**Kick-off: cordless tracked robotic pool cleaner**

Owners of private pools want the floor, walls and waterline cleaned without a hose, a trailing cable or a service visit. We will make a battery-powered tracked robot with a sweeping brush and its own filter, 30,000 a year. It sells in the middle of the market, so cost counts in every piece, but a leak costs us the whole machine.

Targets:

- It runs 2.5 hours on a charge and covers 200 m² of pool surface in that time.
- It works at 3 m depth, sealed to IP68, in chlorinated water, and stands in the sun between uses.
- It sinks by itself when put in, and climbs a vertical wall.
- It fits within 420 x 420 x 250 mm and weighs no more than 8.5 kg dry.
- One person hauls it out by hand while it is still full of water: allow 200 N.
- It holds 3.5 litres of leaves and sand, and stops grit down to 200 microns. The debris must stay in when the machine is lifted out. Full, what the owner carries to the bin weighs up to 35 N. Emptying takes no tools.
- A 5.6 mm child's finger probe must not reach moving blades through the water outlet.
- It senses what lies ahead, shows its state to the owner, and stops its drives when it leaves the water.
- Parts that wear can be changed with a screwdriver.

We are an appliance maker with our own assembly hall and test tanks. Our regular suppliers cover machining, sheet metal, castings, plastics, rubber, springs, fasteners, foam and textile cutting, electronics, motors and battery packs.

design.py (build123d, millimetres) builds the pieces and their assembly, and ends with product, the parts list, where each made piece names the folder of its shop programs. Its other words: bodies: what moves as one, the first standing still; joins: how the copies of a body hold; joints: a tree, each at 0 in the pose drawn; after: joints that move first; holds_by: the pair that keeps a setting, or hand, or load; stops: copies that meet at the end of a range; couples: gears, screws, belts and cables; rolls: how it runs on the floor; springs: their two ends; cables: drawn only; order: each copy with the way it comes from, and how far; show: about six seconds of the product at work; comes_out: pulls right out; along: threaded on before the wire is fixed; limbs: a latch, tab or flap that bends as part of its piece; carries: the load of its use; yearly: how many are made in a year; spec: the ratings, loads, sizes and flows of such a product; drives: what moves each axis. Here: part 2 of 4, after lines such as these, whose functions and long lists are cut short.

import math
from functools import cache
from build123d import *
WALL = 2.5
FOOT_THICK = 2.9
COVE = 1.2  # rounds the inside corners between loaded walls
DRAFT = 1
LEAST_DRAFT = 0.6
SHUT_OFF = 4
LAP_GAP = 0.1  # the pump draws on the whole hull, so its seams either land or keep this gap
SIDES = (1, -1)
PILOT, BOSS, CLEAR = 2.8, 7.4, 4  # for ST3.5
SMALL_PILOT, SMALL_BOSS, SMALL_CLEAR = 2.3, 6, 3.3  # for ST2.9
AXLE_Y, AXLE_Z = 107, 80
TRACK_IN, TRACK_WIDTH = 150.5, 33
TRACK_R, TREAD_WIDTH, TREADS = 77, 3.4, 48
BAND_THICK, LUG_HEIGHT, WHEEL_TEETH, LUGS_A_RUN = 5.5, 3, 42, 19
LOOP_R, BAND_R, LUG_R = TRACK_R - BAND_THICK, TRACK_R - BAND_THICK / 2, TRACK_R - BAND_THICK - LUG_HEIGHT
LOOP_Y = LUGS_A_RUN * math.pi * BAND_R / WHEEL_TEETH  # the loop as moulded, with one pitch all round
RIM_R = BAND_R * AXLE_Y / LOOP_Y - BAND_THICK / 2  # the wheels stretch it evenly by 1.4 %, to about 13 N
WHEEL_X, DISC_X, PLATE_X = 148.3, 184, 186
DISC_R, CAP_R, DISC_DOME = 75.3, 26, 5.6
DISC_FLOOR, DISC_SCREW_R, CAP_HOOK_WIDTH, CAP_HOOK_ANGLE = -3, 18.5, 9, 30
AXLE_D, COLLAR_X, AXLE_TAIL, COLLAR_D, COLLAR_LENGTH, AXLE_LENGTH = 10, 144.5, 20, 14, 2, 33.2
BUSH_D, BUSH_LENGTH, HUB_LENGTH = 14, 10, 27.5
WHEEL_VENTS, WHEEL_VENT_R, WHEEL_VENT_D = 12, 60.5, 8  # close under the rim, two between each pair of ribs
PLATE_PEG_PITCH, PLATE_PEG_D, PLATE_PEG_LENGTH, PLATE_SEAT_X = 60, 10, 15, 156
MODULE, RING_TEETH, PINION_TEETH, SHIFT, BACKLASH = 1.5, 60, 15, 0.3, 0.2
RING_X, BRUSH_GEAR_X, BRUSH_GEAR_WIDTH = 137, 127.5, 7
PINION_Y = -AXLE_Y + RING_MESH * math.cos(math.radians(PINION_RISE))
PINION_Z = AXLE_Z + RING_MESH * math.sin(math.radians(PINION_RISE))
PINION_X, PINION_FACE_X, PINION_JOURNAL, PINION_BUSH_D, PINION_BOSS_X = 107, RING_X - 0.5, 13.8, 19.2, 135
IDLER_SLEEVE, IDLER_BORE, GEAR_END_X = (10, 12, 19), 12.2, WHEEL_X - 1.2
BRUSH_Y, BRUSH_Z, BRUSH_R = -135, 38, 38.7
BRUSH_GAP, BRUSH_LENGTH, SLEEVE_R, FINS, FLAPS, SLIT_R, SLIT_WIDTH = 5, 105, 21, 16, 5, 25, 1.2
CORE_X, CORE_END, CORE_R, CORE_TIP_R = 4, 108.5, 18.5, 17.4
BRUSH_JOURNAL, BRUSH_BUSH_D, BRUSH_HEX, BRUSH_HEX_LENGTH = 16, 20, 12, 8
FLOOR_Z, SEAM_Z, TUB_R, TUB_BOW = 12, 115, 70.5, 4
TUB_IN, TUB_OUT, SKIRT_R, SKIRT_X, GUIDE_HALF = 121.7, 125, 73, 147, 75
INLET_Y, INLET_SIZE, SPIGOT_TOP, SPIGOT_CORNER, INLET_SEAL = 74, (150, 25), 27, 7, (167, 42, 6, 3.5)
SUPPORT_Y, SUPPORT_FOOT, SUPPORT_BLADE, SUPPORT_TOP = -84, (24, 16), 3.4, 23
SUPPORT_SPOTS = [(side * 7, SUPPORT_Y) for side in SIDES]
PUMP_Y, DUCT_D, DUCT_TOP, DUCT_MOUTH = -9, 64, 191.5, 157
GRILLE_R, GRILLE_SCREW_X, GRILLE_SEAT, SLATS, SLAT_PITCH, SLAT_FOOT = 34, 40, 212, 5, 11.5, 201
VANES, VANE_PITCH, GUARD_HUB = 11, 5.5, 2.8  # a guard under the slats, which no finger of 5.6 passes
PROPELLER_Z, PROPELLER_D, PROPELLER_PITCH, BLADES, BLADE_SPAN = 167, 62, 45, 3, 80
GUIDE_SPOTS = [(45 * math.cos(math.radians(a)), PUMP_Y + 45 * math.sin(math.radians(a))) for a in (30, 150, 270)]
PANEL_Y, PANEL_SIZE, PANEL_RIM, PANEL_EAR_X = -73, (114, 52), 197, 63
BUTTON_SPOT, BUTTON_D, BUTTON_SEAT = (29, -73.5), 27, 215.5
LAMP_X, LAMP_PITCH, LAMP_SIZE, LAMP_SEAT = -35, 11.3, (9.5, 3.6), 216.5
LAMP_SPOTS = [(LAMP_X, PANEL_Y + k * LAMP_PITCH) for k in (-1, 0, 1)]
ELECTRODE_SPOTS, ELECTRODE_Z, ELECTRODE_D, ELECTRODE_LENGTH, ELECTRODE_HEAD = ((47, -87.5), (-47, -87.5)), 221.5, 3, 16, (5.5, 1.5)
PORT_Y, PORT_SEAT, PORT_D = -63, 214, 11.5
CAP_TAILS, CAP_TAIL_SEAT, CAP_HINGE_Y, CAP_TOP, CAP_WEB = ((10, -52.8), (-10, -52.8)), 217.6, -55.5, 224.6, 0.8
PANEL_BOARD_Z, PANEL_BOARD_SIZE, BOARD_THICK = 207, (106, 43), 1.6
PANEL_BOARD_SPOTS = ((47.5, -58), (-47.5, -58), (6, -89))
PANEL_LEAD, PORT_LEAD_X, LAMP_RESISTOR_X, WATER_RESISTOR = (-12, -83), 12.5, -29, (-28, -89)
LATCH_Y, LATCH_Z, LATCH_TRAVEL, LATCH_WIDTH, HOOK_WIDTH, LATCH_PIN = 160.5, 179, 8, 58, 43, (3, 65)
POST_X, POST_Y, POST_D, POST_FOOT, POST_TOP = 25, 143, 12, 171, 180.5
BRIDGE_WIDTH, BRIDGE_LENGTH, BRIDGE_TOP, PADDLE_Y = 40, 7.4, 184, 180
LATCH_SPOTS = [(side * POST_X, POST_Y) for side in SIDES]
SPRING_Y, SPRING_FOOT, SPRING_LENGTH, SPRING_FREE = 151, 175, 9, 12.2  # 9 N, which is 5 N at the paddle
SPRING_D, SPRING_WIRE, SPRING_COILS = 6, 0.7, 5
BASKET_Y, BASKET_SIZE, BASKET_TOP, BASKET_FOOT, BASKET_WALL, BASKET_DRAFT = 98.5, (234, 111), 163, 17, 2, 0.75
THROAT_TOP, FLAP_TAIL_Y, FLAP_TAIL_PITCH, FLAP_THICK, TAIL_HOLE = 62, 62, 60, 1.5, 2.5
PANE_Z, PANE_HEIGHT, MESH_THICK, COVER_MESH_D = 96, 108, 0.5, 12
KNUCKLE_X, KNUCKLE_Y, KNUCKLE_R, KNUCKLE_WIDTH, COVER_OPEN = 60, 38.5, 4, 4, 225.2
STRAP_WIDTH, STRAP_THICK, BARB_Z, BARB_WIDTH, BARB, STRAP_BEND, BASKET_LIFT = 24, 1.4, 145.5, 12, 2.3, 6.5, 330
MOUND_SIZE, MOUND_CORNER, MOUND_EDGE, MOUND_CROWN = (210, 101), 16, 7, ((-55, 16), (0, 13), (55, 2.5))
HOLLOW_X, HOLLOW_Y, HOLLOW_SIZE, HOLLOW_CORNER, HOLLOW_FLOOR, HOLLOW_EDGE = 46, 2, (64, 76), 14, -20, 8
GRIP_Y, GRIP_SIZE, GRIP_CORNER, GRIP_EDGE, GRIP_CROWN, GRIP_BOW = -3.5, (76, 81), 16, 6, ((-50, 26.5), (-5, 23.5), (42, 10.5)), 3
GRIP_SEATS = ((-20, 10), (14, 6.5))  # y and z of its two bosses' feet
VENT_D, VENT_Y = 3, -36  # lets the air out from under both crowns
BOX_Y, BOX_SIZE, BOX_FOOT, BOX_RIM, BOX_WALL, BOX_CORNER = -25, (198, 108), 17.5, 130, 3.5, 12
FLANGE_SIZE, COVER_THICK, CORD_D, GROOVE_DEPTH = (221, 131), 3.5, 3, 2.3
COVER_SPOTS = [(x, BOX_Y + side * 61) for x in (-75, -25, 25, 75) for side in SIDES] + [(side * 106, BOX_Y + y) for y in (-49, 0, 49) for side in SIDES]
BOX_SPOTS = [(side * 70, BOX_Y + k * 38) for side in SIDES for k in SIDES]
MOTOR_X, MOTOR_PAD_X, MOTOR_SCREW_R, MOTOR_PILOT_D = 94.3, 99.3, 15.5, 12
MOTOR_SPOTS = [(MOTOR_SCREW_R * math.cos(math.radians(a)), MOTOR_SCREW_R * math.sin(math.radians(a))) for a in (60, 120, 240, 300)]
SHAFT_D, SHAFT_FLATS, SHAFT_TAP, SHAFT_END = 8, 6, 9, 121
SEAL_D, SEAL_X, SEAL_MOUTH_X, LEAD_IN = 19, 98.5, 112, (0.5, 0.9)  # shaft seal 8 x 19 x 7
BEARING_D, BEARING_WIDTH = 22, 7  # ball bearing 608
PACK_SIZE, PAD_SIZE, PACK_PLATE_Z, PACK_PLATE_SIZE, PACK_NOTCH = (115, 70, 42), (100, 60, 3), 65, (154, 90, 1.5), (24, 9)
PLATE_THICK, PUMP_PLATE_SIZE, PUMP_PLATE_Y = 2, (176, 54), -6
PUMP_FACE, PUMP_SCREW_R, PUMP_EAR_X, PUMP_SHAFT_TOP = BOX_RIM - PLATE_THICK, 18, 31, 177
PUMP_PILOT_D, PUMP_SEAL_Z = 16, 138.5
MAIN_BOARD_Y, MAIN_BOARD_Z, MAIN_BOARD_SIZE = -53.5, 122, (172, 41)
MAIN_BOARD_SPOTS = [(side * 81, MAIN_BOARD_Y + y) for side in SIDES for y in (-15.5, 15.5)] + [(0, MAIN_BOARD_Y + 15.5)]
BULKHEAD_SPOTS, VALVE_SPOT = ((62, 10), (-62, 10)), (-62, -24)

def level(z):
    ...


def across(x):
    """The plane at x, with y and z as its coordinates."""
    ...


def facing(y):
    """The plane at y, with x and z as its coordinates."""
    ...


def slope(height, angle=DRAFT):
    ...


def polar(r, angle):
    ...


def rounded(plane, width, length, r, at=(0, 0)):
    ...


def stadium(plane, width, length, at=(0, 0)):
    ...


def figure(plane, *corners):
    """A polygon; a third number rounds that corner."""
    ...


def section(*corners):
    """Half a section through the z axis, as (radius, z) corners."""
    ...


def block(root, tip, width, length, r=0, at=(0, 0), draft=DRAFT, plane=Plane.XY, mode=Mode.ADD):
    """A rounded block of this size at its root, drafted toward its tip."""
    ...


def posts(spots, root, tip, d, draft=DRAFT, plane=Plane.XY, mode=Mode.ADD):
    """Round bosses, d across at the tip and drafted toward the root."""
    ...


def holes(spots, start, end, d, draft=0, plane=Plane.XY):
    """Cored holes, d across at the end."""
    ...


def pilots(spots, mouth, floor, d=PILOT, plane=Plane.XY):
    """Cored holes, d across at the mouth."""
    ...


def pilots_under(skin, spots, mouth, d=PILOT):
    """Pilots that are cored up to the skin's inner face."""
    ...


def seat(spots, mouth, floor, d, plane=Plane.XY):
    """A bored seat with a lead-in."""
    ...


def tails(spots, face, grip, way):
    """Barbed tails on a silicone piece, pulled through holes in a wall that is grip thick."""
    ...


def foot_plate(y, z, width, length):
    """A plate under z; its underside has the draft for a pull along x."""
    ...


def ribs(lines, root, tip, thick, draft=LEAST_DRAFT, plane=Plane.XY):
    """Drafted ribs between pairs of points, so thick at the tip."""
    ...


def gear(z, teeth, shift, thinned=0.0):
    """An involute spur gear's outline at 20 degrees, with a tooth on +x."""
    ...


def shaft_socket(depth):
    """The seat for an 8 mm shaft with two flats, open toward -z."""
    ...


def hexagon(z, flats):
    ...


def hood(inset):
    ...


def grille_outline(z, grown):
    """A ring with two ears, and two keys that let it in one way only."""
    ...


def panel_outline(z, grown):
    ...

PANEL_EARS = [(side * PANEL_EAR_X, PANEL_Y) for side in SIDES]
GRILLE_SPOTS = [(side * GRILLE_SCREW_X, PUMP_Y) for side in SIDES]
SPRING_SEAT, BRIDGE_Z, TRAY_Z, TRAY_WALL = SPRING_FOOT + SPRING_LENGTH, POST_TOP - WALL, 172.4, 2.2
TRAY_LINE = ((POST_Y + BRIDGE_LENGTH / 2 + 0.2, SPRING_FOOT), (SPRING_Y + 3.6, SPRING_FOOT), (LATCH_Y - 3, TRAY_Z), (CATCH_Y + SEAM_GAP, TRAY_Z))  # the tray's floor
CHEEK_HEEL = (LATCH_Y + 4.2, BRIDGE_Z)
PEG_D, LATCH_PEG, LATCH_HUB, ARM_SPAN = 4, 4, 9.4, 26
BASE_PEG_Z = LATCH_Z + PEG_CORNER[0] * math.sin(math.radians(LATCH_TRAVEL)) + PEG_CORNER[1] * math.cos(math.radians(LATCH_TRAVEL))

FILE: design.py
@cache
def make_latch_base():
    """A bridge on two round posts, which take the screws; the tray behind it carries the spring, the pivot and the latch's stops."""
    wall, r, back, (stop, _) = TRAY_WALL, POST_D / 2, POST_Y + BRIDGE_LENGTH / 2, TRAY_LINE[-1]
    sole, toe, top, gap, thick = TRAY_Z - wall, POST_Y + 2, LATCH_Z + 4, LATCH_WIDTH + 0.15, 3.2
    cheek = ((toe + 0.2, sole), (stop, sole), TRAY_LINE[-1], CHEEK_HEEL, (LATCH_Y + 4.1, LATCH_Z + 1), (LATCH_Y + 2.2, top), (LATCH_Y - 4, top), (toe + 0.1, POST_TOP), (toe, BRIDGE_Z))
    tray = ((back - wall, BRIDGE_Z), (back - wall, POST_TOP), (back, POST_TOP), *TRAY_LINE, (stop, sole), (LATCH_Y - 3.8, sole), (SPRING_Y + 2.8, SPRING_FOOT - wall),
            (back - wall + 0.2, SPRING_FOOT - wall))
    with BuildPart() as post:
        revolve(section((0, POST_FOOT), (r - 0.1, POST_FOOT, 0.8), (r, SPRING_FOOT), (r, BRIDGE_Z), (r - 0.1, POST_TOP + 1), (0, POST_TOP + 1)), Axis.Z)
        with BuildSketch(level(POST_TOP)):  # this leaves half a collar, which the lid's boss runs into
            Circle(SMALL_BOSS / 2 + 0.2)
            Rectangle(POST_D, POST_D, align=(Align.CENTER, Align.MIN))
        extrude(amount=1, mode=Mode.SUBTRACT)
    with BuildPart() as base:
        for tip in (top, sole):  # the cheeks
            block(BRIDGE_Z, tip, gap + 2 * thick, 60, at=(0, LATCH_Y), draft=LEAST_DRAFT)
        extrude(figure(Plane.YZ, *cheek), amount=LATCH_WIDTH, both=True, mode=Mode.INTERSECT)
        block(sole, top, gap, 60, at=(0, LATCH_Y), draft=-LEAST_DRAFT, mode=Mode.SUBTRACT)
        extrude(figure(Plane.YZ, *tray), amount=gap / 2 + 0.5, both=True)
        extrude(rounded(level(BRIDGE_Z), 2 * POST_X, r + 1, 0, (0, POST_Y - r / 2 + 1)), amount=WALL)
        with BuildPart() as bar:
            block(POST_TOP, BRIDGE_TOP, BRIDGE_WIDTH, BRIDGE_LENGTH, at=(0, POST_Y), draft=3)
            fillet(bar.edges().filter_by(Axis.X).group_by(Axis.Z)[-1], 1.5)
        block(BRIDGE_Z, BRIDGE_TOP - wall, BRIDGE_WIDTH - 2 * wall - 0.6, BRIDGE_LENGTH - 2 * wall, at=(0, POST_Y), draft=3, mode=Mode.SUBTRACT)
        with Locations(*LATCH_SPOTS):
            add(post.part)
        posts([(0, SPRING_Y)], SPRING_FOOT - 1, BASE_PEG_Z, PEG_D)
        holes(LATCH_SPOTS, POST_FOOT - 1, BRIDGE_Z, POST_D - 2 * wall, DRAFT)
        holes(LATCH_SPOTS, BRIDGE_Z, POST_TOP, SMALL_CLEAR)
        holes([(LATCH_Y, LATCH_Z)], -LATCH_WIDTH, LATCH_WIDTH, LATCH_PIN[0] - 0.1, plane=Plane.YZ)
    return base.part


@cache
def make_latch_spring():
    with BuildPart() as spring:
        revolve(section((SPRING_D / 2 - SPRING_WIRE, 0), (SPRING_D / 2, 0), (SPRING_D / 2, SPRING_LENGTH), (SPRING_D / 2 - SPRING_WIRE, SPRING_LENGTH)), Axis.Z)
    return spring.part


# ---------------------------------------------------------------- panel


@cache
def make_panel():
    top, skin, board_top = 225, 2.2, PANEL_BOARD_Z + BOARD_THICK
    with BuildPart() as panel:
        loft([panel_outline(PANEL_RIM, 0.3), panel_outline(top, -0.1)])
        add(hood(0), mode=Mode.INTERSECT)
        with BuildPart(mode=Mode.SUBTRACT):
            loft([panel_outline(PANEL_RIM - 1, 0.3 - skin), panel_outline(top, -0.1 - skin)])
            add(hood(skin), mode=Mode.INTERSECT)
        with BuildPart():  # seats under the face
            posts([BUTTON_SPOT], top, BUTTON_SEAT, BUTTON_D + 5.5)
            posts([(0, PORT_Y)], top, PORT_SEAT - 2, PORT_D + 3.8)
            posts(CAP_TAILS, top, CAP_TAIL_SEAT, 6)
            block(top, LAMP_SEAT, 15, 33, 2, (LAMP_X, PANEL_Y))
            posts(ELECTRODE_SPOTS, top, board_top, ELECTRODE_D + 3.4)
            posts(PANEL_BOARD_SPOTS, top, board_top, SMALL_BOSS - 0.4)
            add(hood(skin / 2), mode=Mode.INTERSECT)
        for x, y in PANEL_EARS:
            extrude(rounded(level(PANEL_RIM), 13, 12, 3, (x - math.copysign(0.6, x), y)), amount=WALL)
        holes(PANEL_EARS, PANEL_RIM, PANEL_RIM + WALL, CLEAR)
        posts(ELECTRODE_SPOTS, ELECTRODE_Z - 3, ELECTRODE_Z, 6.5, 35)
        holes(ELECTRODE_SPOTS, top, board_top, ELECTRODE_D + 0.1)
        holes(ELECTRODE_SPOTS, board_top, ELECTRODE_Z - 3, ELECTRODE_D + 0.2, DRAFT)
        holes([BUTTON_SPOT], top, BUTTON_SEAT, BUTTON_D + 0.6, DRAFT)
        holes([BUTTON_SPOT], 222, 218.6, BUTTON_D + 0.6, 48)
        holes([(0, PORT_Y)], top, PORT_SEAT, PORT_D, DRAFT)
        holes([(0, PORT_Y)], top, PORT_SEAT - 2, 8.2)
        holes(CAP_TAILS, top, CAP_TAIL_SEAT, TAIL_HOLE)
        pilots(PANEL_BOARD_SPOTS, board_top, board_top + 8.7, SMALL_PILOT)
        with BuildPart(mode=Mode.SUBTRACT):
            extrude(rounded(level(LAMP_SEAT), LAMP_SIZE[0] + 3, 2 * LAMP_PITCH + LAMP_SIZE[1] + 2, 2, (LAMP_X, PANEL_Y)), amount=top - LAMP_SEAT)
            add(hood(0.5), mode=Mode.SUBTRACT)
        for spot in LAMP_SPOTS:
            extrude(stadium(level(LAMP_SEAT), LAMP_SIZE[0] + 0.1, LAMP_SIZE[1] + 0.1, spot), amount=top - LAMP_SEAT, mode=Mode.SUBTRACT)
    return panel.part


BUTTON_HEIGHT, BUTTON_FLANGE, BUTTON_SQUEEZE, BUTTON_PIP, STEM_HEIGHT = 11.8, BUTTON_SEAT - PANEL_BOARD_Z - BOARD_THICK, 0.8, 8, 5.3


@cache
def make_button():
    """Its outer skirt is squeezed between board and panel, and seals. The inner skirt bears the water's pressure, which leaves 1.5 N on the pip at 3 m."""
    r, top, flange, pip = BUTTON_D / 2, BUTTON_HEIGHT, BUTTON_FLANGE, BUTTON_PIP / 2
    face = ((0, top + 0.9), (pip - 0.6, top + 0.8), (pip, top + 0.3), (r, top, 1), (r, flange))
    skirts = ((r + 2.7, flange), (r + 2.7, -BUTTON_SQUEEZE), (r + 0.7, -BUTTON_SQUEEZE), (r + 0.7, flange - 1.5), (r - 2.2, flange - 1.5), (r - 2.2, top - 2.6), (7.4, top - 2.6),
              (8.2, 0), (5.8, 0), (5.6, 4.2), (pip, top - 3), (pip, top - 0.6))
    with BuildPart() as button:
        revolve(section(*face, *skirts, (2, top - 0.6), (1.8, STEM_HEIGHT), (0, STEM_HEIGHT)), Axis.Z)  # the stem ends 0.3 over the switch
    return button.part


@cache
def make_light_guide():
    with BuildPart() as guide:
        extrude(rounded(Plane.XY, 13, 31, 2), amount=-1.6)
        for _, y in LAMP_SPOTS:
            extrude(stadium(Plane.XY, *LAMP_SIZE, (0, y - PANEL_Y)), amount=3)
    return guide.part


@cache
def make_port_cap():
    width, length, y, top = 28, 20, -60.5, CAP_TOP
    with BuildPart() as cap:
        extrude(rounded(level(218), width, length, 4, (0, y)), amount=top - 218)
        fillet(cap.edges().group_by(Axis.Z)[-1], 1.5)
        add(hood(0), mode=Mode.SUBTRACT)
        nose = y - length / 2
        loft([figure(facing(nose + 0.3), (-8.5, top - 1.6), (8.5, top - 1.6), (5, top + 1.8), (-5, top + 1.8)),
                figure(facing(y + 5), (-6, top - 1.6), (6, top - 1.6), (3, top - 0.1), (-3, top - 0.1))])
        extrude(rounded(level(218), width + 1, 2.2, 0, (0, CAP_HINGE_Y)), amount=top - CAP_WEB - 218, mode=Mode.SUBTRACT)  # it folds right back about this web
        extrude(figure(facing(nose - 1), (-7.5, 219), (7.5, 219), (4, top - 0.6), (-4, top - 0.6)), amount=3.3, dir=(0, 1, 0), mode=Mode.SUBTRACT)  # for a fingernail
        posts([(0, PORT_Y)], top - 2, PORT_SEAT + 2.5, PORT_D + 1, 0)
        holes([(0, PORT_Y)], PORT_SEAT, top - 3, PORT_D - 4)
        tails(CAP_TAILS, top - 3, top - 3 - CAP_TAIL_SEAT, -1)
    return cap.part


@cache
def make_water_electrode():
    r, (head, height) = ELECTRODE_D / 2, ELECTRODE_HEAD
    with BuildPart() as pin:
        revolve(section((0, height), (head / 2, height, 0.6), (head / 2, 0), (r, 0), (r, 0.4 - ELECTRODE_LENGTH), (r - 0.3, -ELECTRODE_LENGTH), (0, -ELECTRODE_LENGTH)), Axis.Z)
    return pin.part


PANEL_NOTCH = (20, PORT_Y - 9.5 - PANEL_Y)
PANEL_BOARD_OUTLINE = [(x * PANEL_BOARD_SIZE[0] / 2, y * PANEL_BOARD_SIZE[1] / 2, 7) for x, y in ((-1, 1), (-1, -1), (1, -1), (1, 1))] + [
    (17, PANEL_BOARD_SIZE[1] / 2), (PANEL_NOTCH[0] / 2, PANEL_BOARD_SIZE[1] / 2 - 4), (PANEL_NOTCH[0] / 2, PANEL_NOTCH[1], 2),
    (-PANEL_NOTCH[0] / 2, PANEL_NOTCH[1], 2), (-PANEL_NOTCH[0] / 2, PANEL_BOARD_SIZE[1] / 2 - 4), (-17, PANEL_BOARD_SIZE[1] / 2)]


@cache
def make_panel_board():
    with BuildPart() as board:
        extrude(figure(Plane.XY, *PANEL_BOARD_OUTLINE), amount=BOARD_THICK, dir=(0, 0, 1))
        holes([(x, y - PANEL_Y) for x, y in PANEL_BOARD_SPOTS + ELECTRODE_SPOTS], 0, BOARD_THICK, 3.2)
    return board.part


@cache
def make_potting():
    """The resin fills the panel from its face to 9 behind the board; the button's skirt keeps it off the switch."""
    board_top = PANEL_BOARD_Z + BOARD_THICK
    with BuildPart() as resin:
        loft([panel_outline(PANEL_RIM + 1, -1.92), panel_outline(225, -2.31)])
        add(hood(2.22), mode=Mode.INTERSECT)
        extrude(figure(Plane((0, PANEL_Y, PANEL_BOARD_Z)), *PANEL_BOARD_OUTLINE), amount=BOARD_THICK, dir=(0, 0, 1), mode=Mode.SUBTRACT)
        with BuildSketch(level(board_top - 0.1)):  # the room that lamps and resistors take
            with Locations(*LAMP_SPOTS, *[(LAMP_RESISTOR_X, y) for _, y in LAMP_SPOTS], WATER_RESISTOR):
                Rectangle(3, 1.8)
        extrude(amount=1.4, mode=Mode.SUBTRACT)
        holes([BUTTON_SPOT], 225, board_top - 0.1, BUTTON_D + 5.5, DRAFT)
        block(225, LAMP_SEAT - 1.6, 15.05, 33.05, 2, (LAMP_X, PANEL_Y), mode=Mode.SUBTRACT)
        holes(PANEL_BOARD_SPOTS, 225, PANEL_BOARD_Z - 2.5, SMALL_BOSS - 0.3, DRAFT)
        holes(ELECTRODE_SPOTS, 225, ELECTRODE_Z - ELECTRODE_LENGTH, ELECTRODE_D + 3.4, DRAFT)
        holes(CAP_TAILS, 225, CAP_TAIL_SEAT - 2.2, 6, DRAFT)
        holes([(0, PORT_Y)], 225, PORT_SEAT - 6, PORT_D + 3.8, DRAFT)
        holes([(0, PORT_Y)], PORT_SEAT, PORT_SEAT - 13, 8)
        holes([PANEL_LEAD], PANEL_BOARD_Z, PANEL_RIM, 5.2)
    return resin.part


# ---------------------------------------------------------------- pump


@cache
def make_grille():
    top, foot, skin, centre = 225, DUCT_TOP + LAP_GAP, 2.2, [(0, PUMP_Y)]
    with BuildPart() as grille:
        extrude(grille_outline(GRILLE_SEAT, 0), amount=top - GRILLE_SEAT)
        add(hood(skin), mode=Mode.SUBTRACT)
        posts(centre, top, foot, 2 * GRILLE_R - 1.2)
        posts(GRILLE_SPOTS, top, GRILLE_SEAT, 11.6)
        for end in (top + 1, foot):
            holes(centre, end, SLAT_FOOT, DUCT_D - 0.3, DRAFT)
        with BuildPart():
            ribs([((-GRILLE_R, y), (GRILLE_R, y)) for y in (PUMP_Y + SLAT_PITCH * (k - SLATS // 2) for k in range(SLATS))], SLAT_FOOT, top + 1, 1.3)
            ribs([((x, PUMP_Y - GRILLE_R), (x, PUMP_Y + GRILLE_R)) for x in (VANE_PITCH * (k - VANES // 2) for k in range(VANES))], SLAT_FOOT, foot + 0.5, 1.1)
            posts(centre, foot, top + 2, DUCT_D + 1.6, 0, mode=Mode.INTERSECT)
        posts(centre, SLAT_FOOT, foot, GUARD_HUB)  # it takes the gate
        add(hood(0), mode=Mode.INTERSECT)
        holes(GRILLE_SPOTS, top, GRILLE_SEAT + 2, 8.2, DRAFT)
        holes(GRILLE_SPOTS, top, GRILLE_SEAT, CLEAR)
    return grille.part


@cache
def make_flow_guide():
    r, height, bell = DUCT_D / 2, DUCT_TOP - DUCT_MOUTH, 7
    with BuildPart() as guide:
        revolve(section((r, height), (r + 0.4, bell - 2, 9), (r + bell, 0), (r + bell + 1.2, 0), (r + bell + 1.2, WALL), (r + 2.7, bell - 0.6, 6.5), (r + 2.2, height)), Axis.Z)
        with BuildSketch():
            with PolarLocations(44, 3, 30):
                RectangleRounded(13, 12, 4)
            Circle(r + bell + 0.3, mode=Mode.SUBTRACT)
        extrude(amount=WALL)
        holes([(x, y - PUMP_Y) for x, y in GUIDE_SPOTS], 0, WALL, CLEAR)
    return guide.part


HUB_D, HUB_HEIGHT, BLADE_Z = 15, 17, 2.5


def blade_stations():
    """Angle and height of a blade's middle line, from its leading to its trailing edge."""
    return [(BLADE_SPAN * k / 6, BLADE_Z + PROPELLER_PITCH * BLADE_SPAN * k / 6 / 360) for k in range(7)]


def under_blades(r):
    """The room below the blades' middle surface, where the hub's draft runs the other way."""
    stations = blade_stations()

    def radial(angle, z):
        return figure(Plane.XZ.rotated((0, 0, angle)), (HUB_D / 2 - 2, -20), (r, -20), (r, z), (HUB_D / 2 - 2, z))

    with BuildPart() as sector:
        loft([radial(*station) for station in stations])
        loft([radial(*stations[-1]), radial(360 / BLADES, BLADE_Z)])
    with BuildPart() as room:
        with PolarLocations(0, BLADES):
            add(sector.part)
    return room.part


@cache
def make_propeller():
    root, tip, grip = HUB_D / 2 - 1, PROPELLER_D / 2, PUMP_SHAFT_TOP - PROPELLER_Z
    with BuildPart() as blade:
        fullness = (0.55, 0.9, 1, 1, 0.9, 0.75, 0.55)
        loft([figure(Plane.XZ.rotated((0, 0, a)), (root, z - 1.7 * f), (tip, z - f), (tip, z + f), (root, z + 1.7 * f)) for (a, z), f in zip(blade_stations(), fullness)])
    with BuildPart() as propeller:
        posts([(0, 0)], HUB_HEIGHT, 0, HUB_D + 0.4, LEAST_DRAFT)
        add(under_blades(HUB_D), mode=Mode.INTERSECT)
        posts([(0, 0)], 0, HUB_HEIGHT, HUB_D - 0.1, LEAST_DRAFT)
        with PolarLocations(0, BLADES):
            add(blade.part)
        shaft_socket(grip)
        holes([(0, 0)], HUB_HEIGHT, grip + WALL, 9, 2)
        holes([(0, 0)], HUB_HEIGHT, grip, 3.4)
    return propeller.part


# ---------------------------------------------------------------- dry box

PUMP_EARS = [(side * PUMP_EAR_X, PUMP_Y) for side in SIDES]
PUMP_SPOTS = [polar(PUMP_SCREW_R, 45 + 90 * k) for k in range(4)]
CORD_PATH = (BOX_SIZE[0] + 1, BOX_SIZE[1] + 1, BOX_CORNER + 0.5)
COVER_TOP, BOX_FLOOR = BOX_RIM + COVER_THICK, BOX_FOOT + BOX_WALL
MOTOR_HOLES = [(PINION_Y + v, PINION_Z + u) for u, v in MOTOR_SPOTS]
BULKHEAD_HOLE, VALVE_HOLE = 12.2, 8.2


@cache
def make_dry_box():
    (width, length), at, flange, drive = BOX_SIZE, (0, BOX_Y), BOX_RIM - 4, [(PINION_Y, PINION_Z)]
    fence = [(u * (PACK_SIZE[0] / 2 + 1.3), BOX_Y + v * (PACK_SIZE[1] / 2 + 1.3)) for u, v in ((-1, -1), (1, -1), (1, 1), (-1, 1))]
    with BuildPart() as box:
        block(BOX_RIM, BOX_FOOT, width, length, BOX_CORNER, at)
        fillet(box.edges().group_by(Axis.Z)[0], 4)
        block(BOX_RIM, flange, *FLANGE_SIZE, 14, at)
        posts(COVER_SPOTS, flange + 1, BOX_RIM - 12, BOSS)
        for side in SIDES:
            ribs([((x, BOX_Y + side * (length / 2 - 3)), (x, BOX_Y + side * (length / 2 + 4.5))) for x in (-50, -16, 16, 50)], flange + 1, BOX_FOOT + 14, 1.2, 0.5)
            ribs([((side * (width / 2 - 3), y), (side * (width / 2 + 8), y)) for y in (BOX_Y - 6, BOX_Y + 20)], flange + 1, BOX_FOOT + 14, 1.2, 0.5)
            posts(drive, side * (width / 2 - 3), side * SEAL_MOUTH_X, SEAL_D + 4.6, plane=Plane.YZ)
            posts(MOTOR_HOLES, side * (width / 2 - 3), side * MOTOR_PAD_X, 7.4, plane=Plane.YZ)
            block(side * (width / 2 - 1), side * (FLANGE_SIZE[0] / 2 - 0.3), 37, 1, at=(PINION_Y, flange), plane=Plane.YZ)
        with BuildPart(mode=Mode.SUBTRACT) as room:
            block(BOX_RIM, BOX_FLOOR, width - 2 * BOX_WALL, length - 2 * BOX_WALL, BOX_CORNER - BOX_WALL, at)
            fillet(room.edges().group_by(Axis.Z)[0], 1.5)
        with BuildSketch(level(BOX_RIM)):
            with Locations(at):
                RectangleRounded(*[size + 3.8 for size in CORD_PATH[:2]], CORD_PATH[2] + 1.9)
                RectangleRounded(*[size - 3.8 for size in CORD_PATH[:2]], CORD_PATH[2] - 1.9, mode=Mode.SUBTRACT)
        extrude(amount=-GROOVE_DEPTH, mode=Mode.SUBTRACT)
        pilots(COVER_SPOTS, BOX_RIM, BOX_RIM - 12)
        for side in SIDES:  # a 37 mm gearmotor lies on two pads; its boss, its seal and the pinion's bush sit in one stepped bore
            for y, _ in MOTOR_HOLES[::2]:
                extrude(rounded(across(side * MOTOR_X), 6, 40, 0, (y, PINION_Z - 9)), amount=2, dir=(side, 0, 0))
            seat(drive, side * SEAL_MOUTH_X, side * SEAL_X, SEAL_D - 0.1, Plane.YZ)
            holes(drive, side * SEAL_X, side * (MOTOR_X - 1), MOTOR_PILOT_D + 0.05, plane=Plane.YZ)
            holes(MOTOR_HOLES, side * MOTOR_PAD_X, side * (MOTOR_X - 1), 3.4, plane=Plane.YZ)
        # Posts that take the pack plate's screws from above and the chassis's from below, with a web between them, and a fence round the pack
        posts(BOX_SPOTS, BOX_FLOOR - 1, PACK_PLATE_Z, BOSS - 0.4, LEAST_DRAFT)
        pilots(BOX_SPOTS, PACK_PLATE_Z, PACK_PLATE_Z - 22)
        pilots(BOX_SPOTS, BOX_FOOT, PACK_PLATE_Z - 22 - WALL)
        ribs(list(zip(fence, fence[1:] + fence[:1])), BOX_FLOOR - 1, BOX_FLOOR + 10, 1.6)
    return box.part


@cache
def make_box_cover():
    (width, length), at, pump = BOX_SIZE, (0, BOX_Y), [(0, PUMP_Y)]
    screw_heads = [(x, PUMP_Y + y) for x, y in PUMP_SPOTS]
    with BuildPart() as cover:
        block(BOX_RIM, COVER_TOP, *FLANGE_SIZE, 14, at)
        block(BOX_RIM, BOX_RIM - 3, width - 2 * BOX_WALL - 0.4, length - 2 * BOX_WALL - 0.4, BOX_CORNER - BOX_WALL - 0.2, at, 3)
        extrude(rounded(level(BOX_RIM), width - 2 * BOX_WALL - 4.4, length - 2 * BOX_WALL - 4.4, BOX_CORNER - BOX_WALL - 2.2, at), amount=-3, mode=Mode.SUBTRACT)
        ribs([((x, BOX_Y - 54), (x, BOX_Y + 54)) for x in (-78, -46, -22, 22, 46, 78)] + [((-78, y), (78, y)) for y in (PUMP_Y, GUIDE_SPOTS[2][1])], COVER_TOP - 1, COVER_TOP + 8, 1.8, DRAFT)
        posts(pump, COVER_TOP - 1, PUMP_SEAL_Z + 8, BEARING_D + 4.5, 2)
        posts(GUIDE_SPOTS, COVER_TOP - 1, DUCT_MOUTH, BOSS)
        posts(PUMP_EARS, COVER_TOP - 1, BOX_RIM + 14.5, BOSS)
        posts(screw_heads, COVER_TOP - 1, COVER_TOP + 2, 11)
        posts(MAIN_BOARD_SPOTS, BOX_RIM + 1, MAIN_BOARD_Z, SMALL_BOSS)
        seat(pump, BOX_RIM, BOX_RIM + BEARING_WIDTH, BEARING_D - 0.05)  # ball bearing 608
        seat(pump, PUMP_SEAL_Z + 8, PUMP_SEAL_Z, SEAL_D - 0.1)  # shaft seal 8 x 19 x 7
        holes(pump, BOX_RIM, PUMP_SEAL_Z, 15)
        holes(screw_heads, BOX_RIM, BOX_RIM + 2.8, 6.4, DRAFT)
        pilots(GUIDE_SPOTS, DUCT_MOUTH, COVER_TOP + 2)
        pilots(PUMP_EARS, BOX_RIM, BOX_RIM + 12)
        pilots(MAIN_BOARD_SPOTS, MAIN_BOARD_Z, COVER_TOP - 2.5, SMALL_PILOT)
        holes(COVER_SPOTS, COVER_TOP, BOX_RIM, CLEAR, DRAFT)
        holes(BULKHEAD_SPOTS, COVER_TOP, BOX_RIM, BULKHEAD_HOLE, DRAFT)  # bulkhead sockets M12
        holes([VALVE_SPOT], COVER_TOP, BOX_RIM, VALVE_HOLE, DRAFT)
    return cover.part


@cache
def make_box_gasket():
    with BuildPart() as gasket:
        path = rounded(Plane.XY, *CORD_PATH).wire()
        with BuildSketch(facing(0)):
            with Locations((CORD_PATH[0] / 2, 0)):
                Circle(CORD_D / 2)
        sweep(path=path)
    return gasket.part


PACK_PLATE_OUTLINE = [(x * PACK_PLATE_SIZE[0] / 2, y * PACK_PLATE_SIZE[1] / 2, 5) for x, y in ((-1, 1), (-1, -1), (1, -1), (1, 1))] + [
    (x * PACK_NOTCH[0] / 2, PACK_PLATE_SIZE[1] / 2 - y * PACK_NOTCH[1], 3) for x, y in ((1, 0), (1, 1), (-1, 1), (-1, 0))]
PACK_PLATE_HOLES = [(x, y - BOX_Y) for x, y in BOX_SPOTS]


@cache
def make_pack_plate():
    """It holds the pack down on its pad, and shields it from the motors' heat."""
    with BuildPart() as plate:
        extrude(figure(Plane.XY, *PACK_PLATE_OUTLINE), amount=PACK_PLATE_SIZE[2], dir=(0, 0, 1))
        holes(PACK_PLATE_HOLES, 0, PACK_PLATE_SIZE[2], CLEAR + 0.2)
    return plate.part


PUMP_PLATE_HOLES = {d: [(x, y - PUMP_PLATE_Y) for x, y in spots] for d, spots in (
    (3.4, [(x, PUMP_Y + y) for x, y in PUMP_SPOTS]), (CLEAR + 0.2, PUMP_EARS), (VALVE_HOLE + 0.3, [VALVE_SPOT]), (BULKHEAD_HOLE + 0.3, BULKHEAD_SPOTS), (PUMP_PILOT_D + 0.2, [(0, PUMP_Y)]))}

@cache
def make_pump_plate():
    """It lies on the cover in thermal paste, and spreads the motor's 9 W into the water: 0.45 W/K in all, which is 20 K over the pool."""
    with BuildPart() as plate:
        extrude(rounded(Plane.XY, *PUMP_PLATE_SIZE, 8), amount=PLATE_THICK)
        for d, spots in PUMP_PLATE_HOLES.items():
            holes(spots, 0, PLATE_THICK, d)
    return plate.part


@cache
def make_battery_pad():
    with BuildPart() as pad:
        extrude(rounded(Plane.XY, *PAD_SIZE[:2], 4), amount=PAD_SIZE[2])
    return pad.part


@cache
def make_main_board():
    with BuildPart() as board:
        extrude(rounded(Plane.XY, *MAIN_BOARD_SIZE, 3), amount=BOARD_THICK)
        holes([(x, MAIN_BOARD_Y - y) for x, y in MAIN_BOARD_SPOTS], 0, BOARD_THICK, 3.2)
    return board.part


# ---------------------------------------------------------------- running gear: z runs outward along each axis, x is up


@cache
def make_pinion():
    """Its journal runs in a bush and takes the teeth's load off the gearmotor."""
    grip, face, end = (x - PINION_X for x in (SHAFT_END, PINION_FACE_X, GEAR_END_X))
    with BuildPart() as pinion:
        loft([gear(face, PINION_TEETH, SHIFT), gear(end, PINION_TEETH, SHIFT, slope(end - face, LEAST_DRAFT))])
        posts([(0, 0)], face, 0, PINION_JOURNAL, LEAST_DRAFT)
        chamfer(pinion.faces().sort_by(Axis.Z)[0].edges(), 0.5)
        shaft_socket(grip)
        holes([(0, 0)], end, face + WALL, 14, DRAFT)
        holes([(0, 0)], end, grip + 3, PINION_JOURNAL - 2 * WALL, DRAFT)
        holes([(0, 0)], end, grip, 3.4)
    return pinion.part


IDLER_WEB = BRUSH_GEAR_WIDTH + 0.6


@cache
def make_idler_gear():
    """Its outer teeth run with the wheel's ring, its inner teeth with the brush gear. Its hub meets the wheel before its web meets the ring."""
    web, end = IDLER_WEB + 0.9, WHEEL_X - 0.5 - BRUSH_GEAR_X
    with BuildPart() as idler:
        extrude(gear(0, PINION_TEETH, SHIFT), amount=IDLER_WEB)
        posts([(0, 0)], IDLER_WEB, web, MODULE * (PINION_TEETH + 2.8), 0)
        loft([gear(web, PINION_TEETH, SHIFT), gear(web + 8, PINION_TEETH, SHIFT, slope(8, LEAST_DRAFT))])
        posts([(0, 0)], web, end, IDLER_SLEEVE[1] + 4)
        holes([(0, 0)], 0, end, IDLER_BORE)
    return idler.part


@cache
def make_idler_sleeve():
    """The idler runs on it, so that sand doesn't wear the chassis."""
    return ring(*IDLER_SLEEVE)


JOURNAL_LENGTH = BRUSH_GEAR_X - CORE_END


@cache
def make_brush_gear():
    tip = -JOURNAL_LENGTH - BRUSH_HEX_LENGTH
    with BuildPart() as wheel:
        extrude(gear(0, PINION_TEETH, SHIFT), amount=BRUSH_GEAR_WIDTH)
        posts([(0, 0)], 0, -JOURNAL_LENGTH, BRUSH_JOURNAL - 0.35, 0.5)
        loft([hexagon(-JOURNAL_LENGTH, BRUSH_HEX), hexagon(tip, BRUSH_HEX - 0.16)])
        holes([(0, 0)], BRUSH_GEAR_WIDTH, 2.5, 14, DRAFT)
        holes([(0, 0)], BRUSH_GEAR_WIDTH, 2.5 - JOURNAL_LENGTH, 10, DRAFT)
        holes([(0, 0)], BRUSH_GEAR_WIDTH, tip + WALL, 7.4, DRAFT)
        holes([(0, 0)], 0, tip, CLEAR)
    return wheel.part


def bush(bore, d, length, flange_d, flange, tight_flange=False):
    """A flanged bush, with the flange below z = 0; d holds at the flange, the bore at the tip or at the flange."""
    lean = slope(length, LEAST_DRAFT)
    with BuildPart() as part:
        posts([(0, 0)], 0, -flange, flange_d, 0)
        posts([(0, 0)], 0, length, d - 2 * lean, LEAST_DRAFT)
        holes([(0, 0)], *((length, -flange) if tight_flange else (-flange, length)), bore, LEAST_DRAFT)
        chamfer(part.faces().sort_by(Axis.Z)[-1].outer_wire().edges(), 0.4)
    return part.part


@cache
def make_brush_bush():
    return bush(BRUSH_JOURNAL, BRUSH_BUSH_D + 0.09, TUB_OUT - CORE_END - 0.3, BRUSH_BUSH_D + 5, BRUSH_GEAR_X - TUB_OUT - 0.3)


@cache
def make_wheel_bush():
    """Its bore is tightest at the flange, so that the wheel rides on the two ends of its hub."""
    return bush(AXLE_D + 0.15, BUSH_D + 0.09, BUSH_LENGTH, BUSH_D + 4, WHEEL_X - COLLAR_X - COLLAR_LENGTH - 0.3, True)


@cache
def make_pinion_bush():
    """It is pressed through the chassis, and its nose centres the dry box by the bore of the seal."""
    return bush(PINION_JOURNAL + 0.2, PINION_BUSH_D, PINION_BOSS_X - PINION_X, PINION_BUSH_D + 4, 1)


CORE_LENGTH, CORE_WALL = CORE_END - CORE_X, 2


def core_keys(grown, start, end):
    """One of the four ribs along the brush core, which turn the sleeve."""
    with BuildPart() as keys:
        loft([rounded(level(start), 5 + grown, 3.8 + 2 * grown, 0, (CORE_R - 1.5 + grown / 2, 0)), rounded(level(end), 2.8 + grown, 1.8 + 2 * grown, 0, (CORE_TIP_R - 0.4 + grown / 2, 0))])
    return keys.part


@cache
def make_brush_core():
    socket = CORE_LENGTH - BRUSH_HEX_LENGTH
    with BuildPart() as core:
        posts([(0, 0)], 0, CORE_LENGTH, 2 * CORE_TIP_R, math.degrees(math.atan((CORE_R - CORE_TIP_R) / CORE_LENGTH)))
        with PolarLocations(0, 4, 45):
            add(core_keys(0, 0, CORE_LENGTH))
        with BuildPart(mode=Mode.SUBTRACT) as bore:
            posts([(0, 0)], 0, CORE_LENGTH - CORE_WALL, 2 * (CORE_TIP_R - CORE_WALL), LEAST_DRAFT)
            fillet(bore.edges().group_by(Axis.Z)[-1], COVE)
        posts([(0, 0)], CORE_LENGTH - 1, socket - CORE_WALL, BRUSH_HEX + 5.5)
        posts([(0, 0)], socket - 1, socket - 12, BOSS)
        loft([hexagon(CORE_LENGTH, BRUSH_HEX + 0.15), hexagon(socket, BRUSH_HEX)], mode=Mode.SUBTRACT)
        pilots([(0, 0)], socket, socket - 12)
    return core.part


SUPPORT_HUB, BRUSH_PIN = 6, 6


@cache
def make_brush_end():
    """It plugs the core's inner end, and runs on the support's pin."""
    r, flange, web = CORE_R - CORE_WALL, CORE_X - BRUSH_GAP / 2, SUPPORT_HUB + 0.3 - CORE_X
    with BuildPart() as plug:
        revolve(section((r - 2, -flange), (CORE_R, -flange), (CORE_R, 0), (r + 0.08, 0), (r, 6.5), (r - 0.4, 7), (r - 1.9, 7), (r - 2, web + 2), (5.4, web + 2),
                (5.2, web + 9), (BRUSH_PIN / 2 + 0.1, web + 9), (BRUSH_PIN / 2 + 0.2, web), (r - 2.1, web)), Axis.Z)
        holes([polar(10, 120 * k) for k in range(3)], web, web + 2, 4)  # the core floods and drains through these
    return plug.part


SLITS = [BRUSH_LENGTH * k / FLAPS for k in range(1, FLAPS)]


@cache
def make_brush_sleeve(slit=True):
    """It is moulded with whole fins, which are then slit into flaps."""
    start = CORE_X - BRUSH_GAP / 2
    with BuildPart() as sleeve:
        with BuildSketch():
            Circle(SLEEVE_R)
            with PolarLocations(0, FINS):
                Polygon((SLEEVE_R - 1, -1), (BRUSH_R, -0.5), (BRUSH_R, 0.5), (SLEEVE_R - 1, 1), align=None)
        extrude(amount=BRUSH_LENGTH)
        if slit:
            with BuildSketch(*[level(z) for z in SLITS]):
                Circle(BRUSH_R + 1)
                Circle(SLIT_R, mode=Mode.SUBTRACT)
            extrude(amount=SLIT_WIDTH / 2, both=True, mode=Mode.SUBTRACT)
        holes([(0, 0)], start, start + CORE_LENGTH, 2 * CORE_TIP_R - 0.8, LEAST_DRAFT)  # stretched over the core
        holes([(0, 0)], 0, start, 2 * CORE_R + 2.2)
        with PolarLocations(0, 4, 45):
            add(core_keys(0.05, start - 0.1, start + CORE_LENGTH), mode=Mode.SUBTRACT)
    return sleeve.part


@cache
def make_brush_support():
    foot_y, sole = SUPPORT_Y, FLOOR_Z - FOOT_THICK
    with BuildPart() as support:
        with BuildSketch(Plane.YZ):
            with Locations((BRUSH_Y, BRUSH_Z)):
                Circle(9)
            Polygon((BRUSH_Y - 4, BRUSH_Z - 8), (-108, sole + 0.2), (foot_y, sole + 0.2), (foot_y, FLOOR_Z), (-92, FLOOR_Z), (-94, 30), (BRUSH_Y + 3, BRUSH_Z + 8), align=None)
        extrude(amount=SUPPORT_BLADE / 2, both=True)
        ribs([((0, -95), (0, foot_y + 1.8))], FLOOR_Z - 1, SUPPORT_TOP, SUPPORT_BLADE - 0.3)
        for side in SIDES:
            posts([(BRUSH_Y, BRUSH_Z)], 0, side * SUPPORT_HUB, BRUSH_PIN + 5, plane=Plane.YZ)
        foot_plate(foot_y, FLOOR_Z, *SUPPORT_FOOT)
        holes(SUPPORT_SPOTS, sole, FLOOR_Z, CLEAR)
        holes([(BRUSH_Y, BRUSH_Z)], -3, 3, BRUSH_PIN - 0.1, plane=Plane.YZ)
        for side in SIDES:
            holes([(BRUSH_Y, BRUSH_Z)], side * SUPPORT_HUB, side * 3, BRUSH_PIN + 0.5, 2, Plane.YZ)
    return support.part


AXLE_TAP_DEPTH = 11


@cache
def make_stub_axle():
    r, end, collar = AXLE_D / 2, AXLE_LENGTH, COLLAR_D / 2
    with BuildPart() as axle:
        revolve(section((0, -AXLE_TAIL), (r - 0.5, -AXLE_TAIL), (r, 0.5 - AXLE_TAIL), (r, 0), (collar, 0), (collar, COLLAR_LENGTH), (r, COLLAR_LENGTH), (r, end - 0.5), (r - 0.5, end),
                        (2.5, end), (2.5, end - AXLE_TAP_DEPTH), (2.1, end - AXLE_TAP_DEPTH), (2.1, end - AXLE_TAP_DEPTH - 3), (0, end - AXLE_TAP_DEPTH - 3)), Axis.Z)
    return axle.part


RIM_END, RIM_IN, WHEEL_WEB = TRACK_IN + TRACK_WIDTH - WHEEL_X, LUG_R - 2.5, 2.5
DISC_SPOTS = [polar(DISC_SCREW_R, 120 * k) for k in range(3)]
WHEEL_BOSS_Z, WHEEL_BOSS_STEP = DISC_X + DISC_FLOOR - WHEEL_X, 21


def wheel(with_ring):
    flange, root_r, lean = TRACK_IN - WHEEL_X - 0.2, LUG_R - 0.2, slope(RIM_END, LEAST_DRAFT)
    with BuildPart() as tooth:
        block(flange - 0.5, RIM_END, 5.6, 3.8, at=(RIM_R - 2.8, 0), draft=0.55)
    with BuildPart() as part:
        revolve(section((BUSH_D / 2 - slope(HUB_LENGTH / 2, LEAST_DRAFT), HUB_LENGTH / 2), (BUSH_D / 2, 0), (DISC_R, 0), (DISC_R, flange), (root_r, flange),
                (root_r - lean, RIM_END), (RIM_IN + 0.2, RIM_END), (RIM_IN + 0.2 - lean, WHEEL_WEB, COVE),
                (BUSH_D / 2 + 2.8, WHEEL_WEB, COVE), (BUSH_D / 2 + 2.4, HUB_LENGTH), (BUSH_D / 2, HUB_LENGTH)), Axis.Z)
        with PolarLocations(0, WHEEL_TEETH):
            add(tooth.part)
        ribs([(polar(BUSH_D / 2 + 1.5, 60 * k), polar(RIM_IN + 0.6, 60 * k)) for k in range(6)], 1, HUB_LENGTH - 3, 1.3)
        posts(DISC_SPOTS, 1, WHEEL_BOSS_Z, SMALL_BOSS, LEAST_DRAFT)
        holes(DISC_SPOTS, 0, WHEEL_BOSS_STEP, 3, LEAST_DRAFT)
        pilots(DISC_SPOTS, WHEEL_BOSS_Z, WHEEL_BOSS_STEP, SMALL_PILOT)
        holes([polar(31, 30 + 60 * k) for k in range(6)], 0, WHEEL_WEB, 12)  # the water drains through these
        holes([polar(WHEEL_VENT_R, 360 * (k + 0.5) / WHEEL_VENTS) for k in range(WHEEL_VENTS)], 0, WHEEL_WEB, WHEEL_VENT_D)  # and the air leaves through these
        if with_ring:
            face = RING_X - WHEEL_X
            with BuildPart():
                loft([gear(0, RING_TEETH, -SHIFT), gear(face, RING_TEETH, -SHIFT, slope(face, LEAST_DRAFT))])
                bore = MODULE * (RING_TEETH - 6.4) / 2
                revolve(section((0, face), (bore + slope(face), face), (bore, 0, COVE), (0, 0)), Axis.Z, mode=Mode.SUBTRACT)
    return part.part


@cache
def make_drive_wheel():
    return wheel(True)


@cache
def make_idler_wheel():
    return wheel(False)


def cap_opening(z, grown):
    """The cap's hole in the disc, with three notches to prise it out by."""
    with BuildSketch(level(z)) as sketch:
        Circle(CAP_R + grown)
        with PolarLocations(CAP_R, 3):
            Rectangle(4.4 + 2 * grown, 12 + 2 * grown)
    return sketch.sketch


@cache
def make_wheel_disc():
    skin, floor_top = 2, DISC_FLOOR + 2
    with BuildPart() as disc:
        with BuildSketch(Plane.XZ):
            with BuildLine():
                Polyline((CAP_R - 2, DISC_DOME - skin + 0.1), (CAP_R - 2, DISC_DOME + 0.1))
                ThreePointArc((CAP_R - 2, DISC_DOME + 0.1), (50, 4.3), (DISC_R - 1, 1.9))
                Polyline((DISC_R - 1, 1.9), (DISC_R, 1.1), (DISC_R, 0), (RIM_IN, 0), (RIM_IN - 0.2, -2.5), (RIM_IN - 1.6, -2.5), (RIM_IN - 1.7, 0.7))
                ThreePointArc((RIM_IN - 1.7, 0.7), (50, 4.3 - skin), (CAP_R - 2, DISC_DOME - skin + 0.1))
            make_face()
        revolve(axis=Axis.Z)
        loft([cap_opening(DISC_DOME - 1.2, 1.8), cap_opening(DISC_FLOOR, 1.6)])
        loft([cap_opening(DISC_DOME + 1, 0.15), cap_opening(DISC_FLOOR, 0)], mode=Mode.SUBTRACT)
        with BuildSketch(level(DISC_FLOOR)):  # the floor under the cap
            Circle(DISC_SCREW_R + 4)
            with PolarLocations(CAP_R - 1.5, 3):
                Rectangle(9, 13)
            Circle(DISC_SCREW_R - 6, mode=Mode.SUBTRACT)
        extrude(amount=floor_top - DISC_FLOOR)
        holes(DISC_SPOTS, DISC_FLOOR, floor_top, SMALL_CLEAR)
    return disc.part


@cache
def make_wheel_cap():
    """Each hook lies beside a notch of the disc, and lets go by a face of 45 degrees."""
    r, under, barb = CAP_R - 0.2, DISC_DOME - 1.9, DISC_FLOOR + 0.05
    with BuildPart() as hook:
        revolve(section((r - 1.4, under + 1), (r - 0.2, under + 1), (r, under), (r + 0.1, barb), (r + 0.8, barb - 0.7), (r + 0.8, barb - 1), (r - 0.3, barb - 3), (r - 1.1, barb - 3)), Axis.Z)
        block(DISC_DOME, barb - 3.4, 8, CAP_HOOK_WIDTH, at=(r, 0), draft=SHUT_OFF, mode=Mode.INTERSECT)
    with BuildPart() as cap:
        with BuildSketch(Plane.XZ):
            with BuildLine():
                Polyline((0, DISC_DOME + 0.5), (0, under + 0.5), (r, under), (r, DISC_DOME))
                TangentArc((0, DISC_DOME + 0.5), (r, DISC_DOME), tangent=(1, 0))
            make_face()
        revolve(axis=Axis.Z)
        with PolarLocations(0, 3, CAP_HOOK_ANGLE):
            add(hook.part)
        ribs([(polar(DISC_SCREW_R - 4, 60 + 120 * k), polar(DISC_SCREW_R + 2, 60 + 120 * k)) for k in range(3)], under + 1, DISC_FLOOR + 2, 1.1, DRAFT)
    return cap.part


def waisted(z, height, length, r, corner):
    """The room between the wheels: a rectangle less a circle about each axle."""
    with BuildSketch(level(z)) as sketch:
        Rectangle(height, length)
        with Locations((0, AXLE_Y), (0, -AXLE_Y)):
            Circle(r, mode=Mode.SUBTRACT)
        if corner:
            fillet(sketch.vertices().filter_by(lambda v: abs(v.X) > height / 2 - 0.1), corner)
    return sketch.sketch


POCKET_DEPTH, PLATE_SKIN, PLATE_EDGE_R, RAIL_R, RAIL_HALF = 8, 2.2, DISC_R + 0.7, LUG_R - 1.2, 66
LIP_TOP, LIP_FOOT, LIP_HEIGHT, LIP_R = -2.7, -4.5, 100, RIM_R + 1


def pocket(grown):
    with BuildPart() as solid:
        loft([waisted(0.8 - grown / 2, 107 + grown, 120, 80.6 - grown / 2, 7.5 + grown / 2), waisted(-POCKET_DEPTH - grown, 94 + grown * 1.1, 120, 87 - grown * 0.55, 2 + grown / 2)])
    return solid.part


@cache
def make_side_plate():
    """Two pegs are pressed into the chassis, and two lips lie behind the wheels' discs, which keep it in."""
    pegs, reach = [(side * PLATE_PEG_PITCH / 2, 0) for side in SIDES], PLATE_SEAT_X - PLATE_X
    tip = reach - PLATE_PEG_LENGTH
    with BuildPart() as plate:
        extrude(waisted(-PLATE_SKIN, LIP_HEIGHT, 120, PLATE_EDGE_R, 0), amount=LIP_TOP + PLATE_SKIN)
        extrude(waisted(LIP_TOP, LIP_HEIGHT, 120, LIP_R, 0), amount=LIP_FOOT - LIP_TOP)
        extrude(waisted(0, LIP_HEIGHT + 2, 120, PLATE_EDGE_R + 1.8, 0), amount=LIP_FOOT, mode=Mode.SUBTRACT)
        extrude(waisted(0, 2 * DISC_R, 172, PLATE_EDGE_R, 0), amount=-PLATE_SKIN)
        add(pocket(PLATE_SKIN + 0.3))
        ribs([((-RAIL_R, 0), (RAIL_R, 0))], -1, reach, 1.1, 0.55)
        add(pocket(0), mode=Mode.SUBTRACT)
        ribs([((side * RAIL_R, -RAIL_HALF), (side * RAIL_R, RAIL_HALF)) for side in SIDES], -1, TRACK_IN - PLATE_X, 1.4, 0.55)  # the track slides on these
        posts(pegs, -POCKET_DEPTH - 1, tip, PLATE_PEG_D + 0.09 - 2 * slope(PLATE_PEG_LENGTH, LEAST_DRAFT), LEAST_DRAFT)
        chamfer(plate.edges().group_by(Axis.Z)[0], 0.5)
        holes(pegs, tip, -POCKET_DEPTH - WALL, PLATE_PEG_D - 3.6, LEAST_DRAFT)
    return plate.part


def around_loop(count, shift):
    """Places evenly spaced along the middle of the band, each with +x pointing outward and its wheel's axis or its run's middle line as origin."""
    run, pitch = 2 * LOOP_Y, (4 * LOOP_Y + 2 * math.pi * BAND_R) / count
    return [Rot(Z=turn) * Pos(0, min(way, run) - LOOP_Y) * Rot(Z=math.degrees(max(way - run, 0) / BAND_R))
            for turn in (0, 180) for way in (pitch * (k + shift) for k in range(count // 2))]


@cache
def make_track():
    with BuildPart() as tread:
        rib = section((TRACK_R - 1, 0), (AXLE_Z, 0, 2.8), (AXLE_Z, TRACK_WIDTH, 2.8), (TRACK_R - 1, TRACK_WIDTH))
        extrude(rib, amount=TREAD_WIDTH / 2, both=True)
    with BuildPart() as track:
        with BuildSketch():
            SlotCenterToCenter(2 * LOOP_Y, 2 * TRACK_R, rotation=90)
            SlotCenterToCenter(2 * LOOP_Y, 2 * LOOP_R, rotation=90, mode=Mode.SUBTRACT)
            with Locations(*around_loop(2 * LUGS_A_RUN + WHEEL_TEETH, 0.5)):
                Polygon((LUG_R, -2.4), (LOOP_R + 0.5, -3.1), (LOOP_R + 0.5, 3.1), (LUG_R, 2.4), align=None)
        extrude(amount=TRACK_WIDTH)
        with Locations(*around_loop(TREADS, 0)):
            add(tread.part)
    return track.part


# ---------------------------------------------------------------- basket and flaps

PANE_WIDTHS = (BASKET_SIZE[0] - 30, BASKET_SIZE[1] - 30)
KNUCKLE_XS = [side * KNUCKLE_X for side in SIDES]
STRAP_LINE = ((0, 1), (0.25, -22.5), (4.6, -31))  # the inner face of a strap, from the cover down to its thumb tab
FLAP_TAILS = [(k * FLAP_TAIL_PITCH, FLAP_TAIL_Y) for k in (-1, 0, 1)]


@cache
def basket_form(inset):
    with BuildPart() as solid:
        block(BASKET_TOP + inset, BASKET_FOOT + inset, BASKET_SIZE[0] - 2 * inset, BASKET_SIZE[1] - 2 * inset, 14 - inset, (0, BASKET_Y), BASKET_DRAFT)
        split(bisect_by=Plane((0, 129, BASKET_FOOT), z_dir=(0, -19, 22)).offset(inset))  # the corner that follows the chassis
    return solid.part


def throat(inset, mode):
    block(BASKET_FOOT - inset, THROAT_TOP - inset, INLET_SIZE[0] + 9.4 - 2 * inset, INLET_SIZE[1] + 9.4 - 2 * inset, 9 - inset, (0, INLET_Y), BASKET_DRAFT, mode=mode)


def knuckles(xs, y, z, width, root):
    """Eyes about (y, z), drafted both ways from that height; root lists the corners that join them to their piece."""
    with BuildPart() as eyes:
        with BuildSketch(Plane.YZ):
            with Locations((y, z)):
                Circle(KNUCKLE_R)
            Polygon(*root, align=None)
        extrude(amount=KNUCKLE_X + 10, both=True)
        with BuildPart(mode=Mode.INTERSECT):
            for x in xs:
                for way in SIDES:
                    block(z, z + way * 9, width, 30, at=(x, y))
    return eyes.part


@cache
def make_basket():
    bar, height, cheek = 6, (PANE_HEIGHT - 16) / 2, 3.6
    front, back = BASKET_Y - BASKET_SIZE[1] / 2, BASKET_Y + BASKET_SIZE[1] / 2 - slope(BASKET_TOP - BARB_Z, BASKET_DRAFT)
    forks = [x + side * (KNUCKLE_WIDTH / 2 + 0.4 + cheek / 2) for x in KNUCKLE_XS for side in SIDES]
    with BuildPart() as basket:
        add(basket_form(0))
        add(basket_form(BASKET_WALL), mode=Mode.SUBTRACT)
        for plane, y, width, columns in ((facing(BASKET_Y), 0, PANE_WIDTHS[0], 4), (Plane.YZ, BASKET_Y, PANE_WIDTHS[1], 2)):
            pitch = (width - 10 + bar) / columns
            with BuildSketch(plane):
                with Locations((y, PANE_Z)), GridLocations(pitch, height + bar, columns, 2):
                    RectangleRounded(pitch - bar, height, 4)
            extrude(amount=BASKET_SIZE[0], both=True, mode=Mode.SUBTRACT)
        add(knuckles(forks, KNUCKLE_Y, BASKET_TOP, cheek, ((KNUCKLE_Y, BASKET_TOP), (KNUCKLE_Y, BASKET_TOP - KNUCKLE_R), (front + 1, BASKET_TOP - KNUCKLE_R), (front + 1, BASKET_TOP))))
        holes([(KNUCKLE_Y, BASKET_TOP)], -KNUCKLE_X - 10, KNUCKLE_X + 10, 3.9, plane=Plane.YZ)
        for x in KNUCKLE_XS:
            barb = figure(across(x), (back - 1, BARB_Z), (back + BARB, BARB_Z), (back + BARB, BARB_Z + 0.8), (back - 1, BARB_Z + 7.5))
            extrude(barb, amount=BARB_WIDTH / 2, both=True)
        throat(0, Mode.ADD)
        throat(BASKET_WALL, Mode.SUBTRACT)
        block(BASKET_FOOT, BASKET_FOOT + 2.2, INLET_SIZE[0] + 7.6, INLET_SIZE[1] + 7.6, 8.1, (0, INLET_Y), 30, mode=Mode.SUBTRACT)  # leads it onto the spigot
        extrude(rounded(level(THROAT_TOP), INLET_SIZE[0] - 6, 20, 4, (0, INLET_Y + 3.5)), amount=-BASKET_WALL, mode=Mode.SUBTRACT)
        holes(FLAP_TAILS, THROAT_TOP, THROAT_TOP - BASKET_WALL, TAIL_HOLE)
    return basket.part


@cache
def under_crown(inset):
    """What lies below the cover's crown, which falls toward the rear as the lid does."""
    arc = [(y, z - inset) for y, z in MOUND_CROWN]
    with BuildPart() as solid:
        with BuildSketch(Plane.YZ):
            with BuildLine():
                ThreePointArc(*arc)
                Polyline(arc[-1], (arc[-1][0], HOLLOW_FLOOR - 10), (arc[0][0], HOLLOW_FLOOR - 10), arc[0])
            make_face()
        extrude(amount=BASKET_SIZE[0] / 2, both=True)
    return solid.part


@cache
def mound(inset):
    """The cover's raised middle."""
    lean, foot = 12, -10
    with BuildPart() as solid:
        block(foot, 25, *[size - 2 * inset + 2 * slope(foot, lean) for size in MOUND_SIZE], MOUND_CORNER - inset + slope(foot, lean), draft=lean)
        add(under_crown(inset), mode=Mode.INTERSECT)
        fillet(solid.edges().filter_by(lambda edge: edge.bounding_box().min.Z > foot + 1), MOUND_EDGE - inset)
    return solid.part


@cache
def hollows(grown):
    """The fingers' room on each side of the grip, and under it."""
    with BuildPart() as solid:
        for side in SIDES:
            block(20, HOLLOW_FLOOR - grown, *[size + 2 * grown for size in HOLLOW_SIZE], HOLLOW_CORNER + grown, (side * HOLLOW_X, HOLLOW_Y), 5)
        fillet(solid.edges().group_by(Axis.Z)[0], HOLLOW_EDGE + grown)
    return solid.part


@cache
def grip_form(inset):
    """A cushion, crowned both ways."""
    half, foot = GRIP_SIZE[0] / 2, -5
    with BuildPart() as crown:
        for y, z in GRIP_CROWN:
            with BuildSketch(facing(y)):
                with BuildLine():
                    edge = z - inset - GRIP_BOW * ((half + 4) / half) ** 2
                    ThreePointArc((-half - 4, edge), (0, z - inset), (half + 4, edge))
                    Polyline((half + 4, edge), (half + 4, foot - 1), (-half - 4, foot - 1), (-half - 4, edge))
                make_face()
        loft()
    with BuildPart() as solid:
        block(foot, 35, *[size - 2 * inset + 2 for size in GRIP_SIZE], GRIP_CORNER - inset + 1, (0, GRIP_Y), 3)
        add(crown.part, mode=Mode.INTERSECT)
        fillet(solid.edges().filter_by(lambda edge: edge.bounding_box().min.Z > foot + 1), GRIP_EDGE - inset)
    return solid.part


@cache
def make_basket_grip():
    """The cover's raised centre. It reaches out over both hollows, and the fingers hook under its rim."""
    with BuildPart() as grip:
        add(grip_form(0))
        add(grip_form(BASKET_WALL), mode=Mode.SUBTRACT)
        add(under_crown(-LAP_GAP), mode=Mode.SUBTRACT)
        with BuildPart():
            for y, z in GRIP_SEATS:
                posts([(0, y)], 30, z, SMALL_BOSS, LEAST_DRAFT)
            add(grip_form(BASKET_WALL / 2), mode=Mode.INTERSECT)
        for y, z in GRIP_SEATS:
            pilots_under(grip_form(BASKET_WALL), [(0, y)], z, SMALL_PILOT)
        holes([(0, VENT_Y)], 30, 15, VENT_D)
    return grip.part
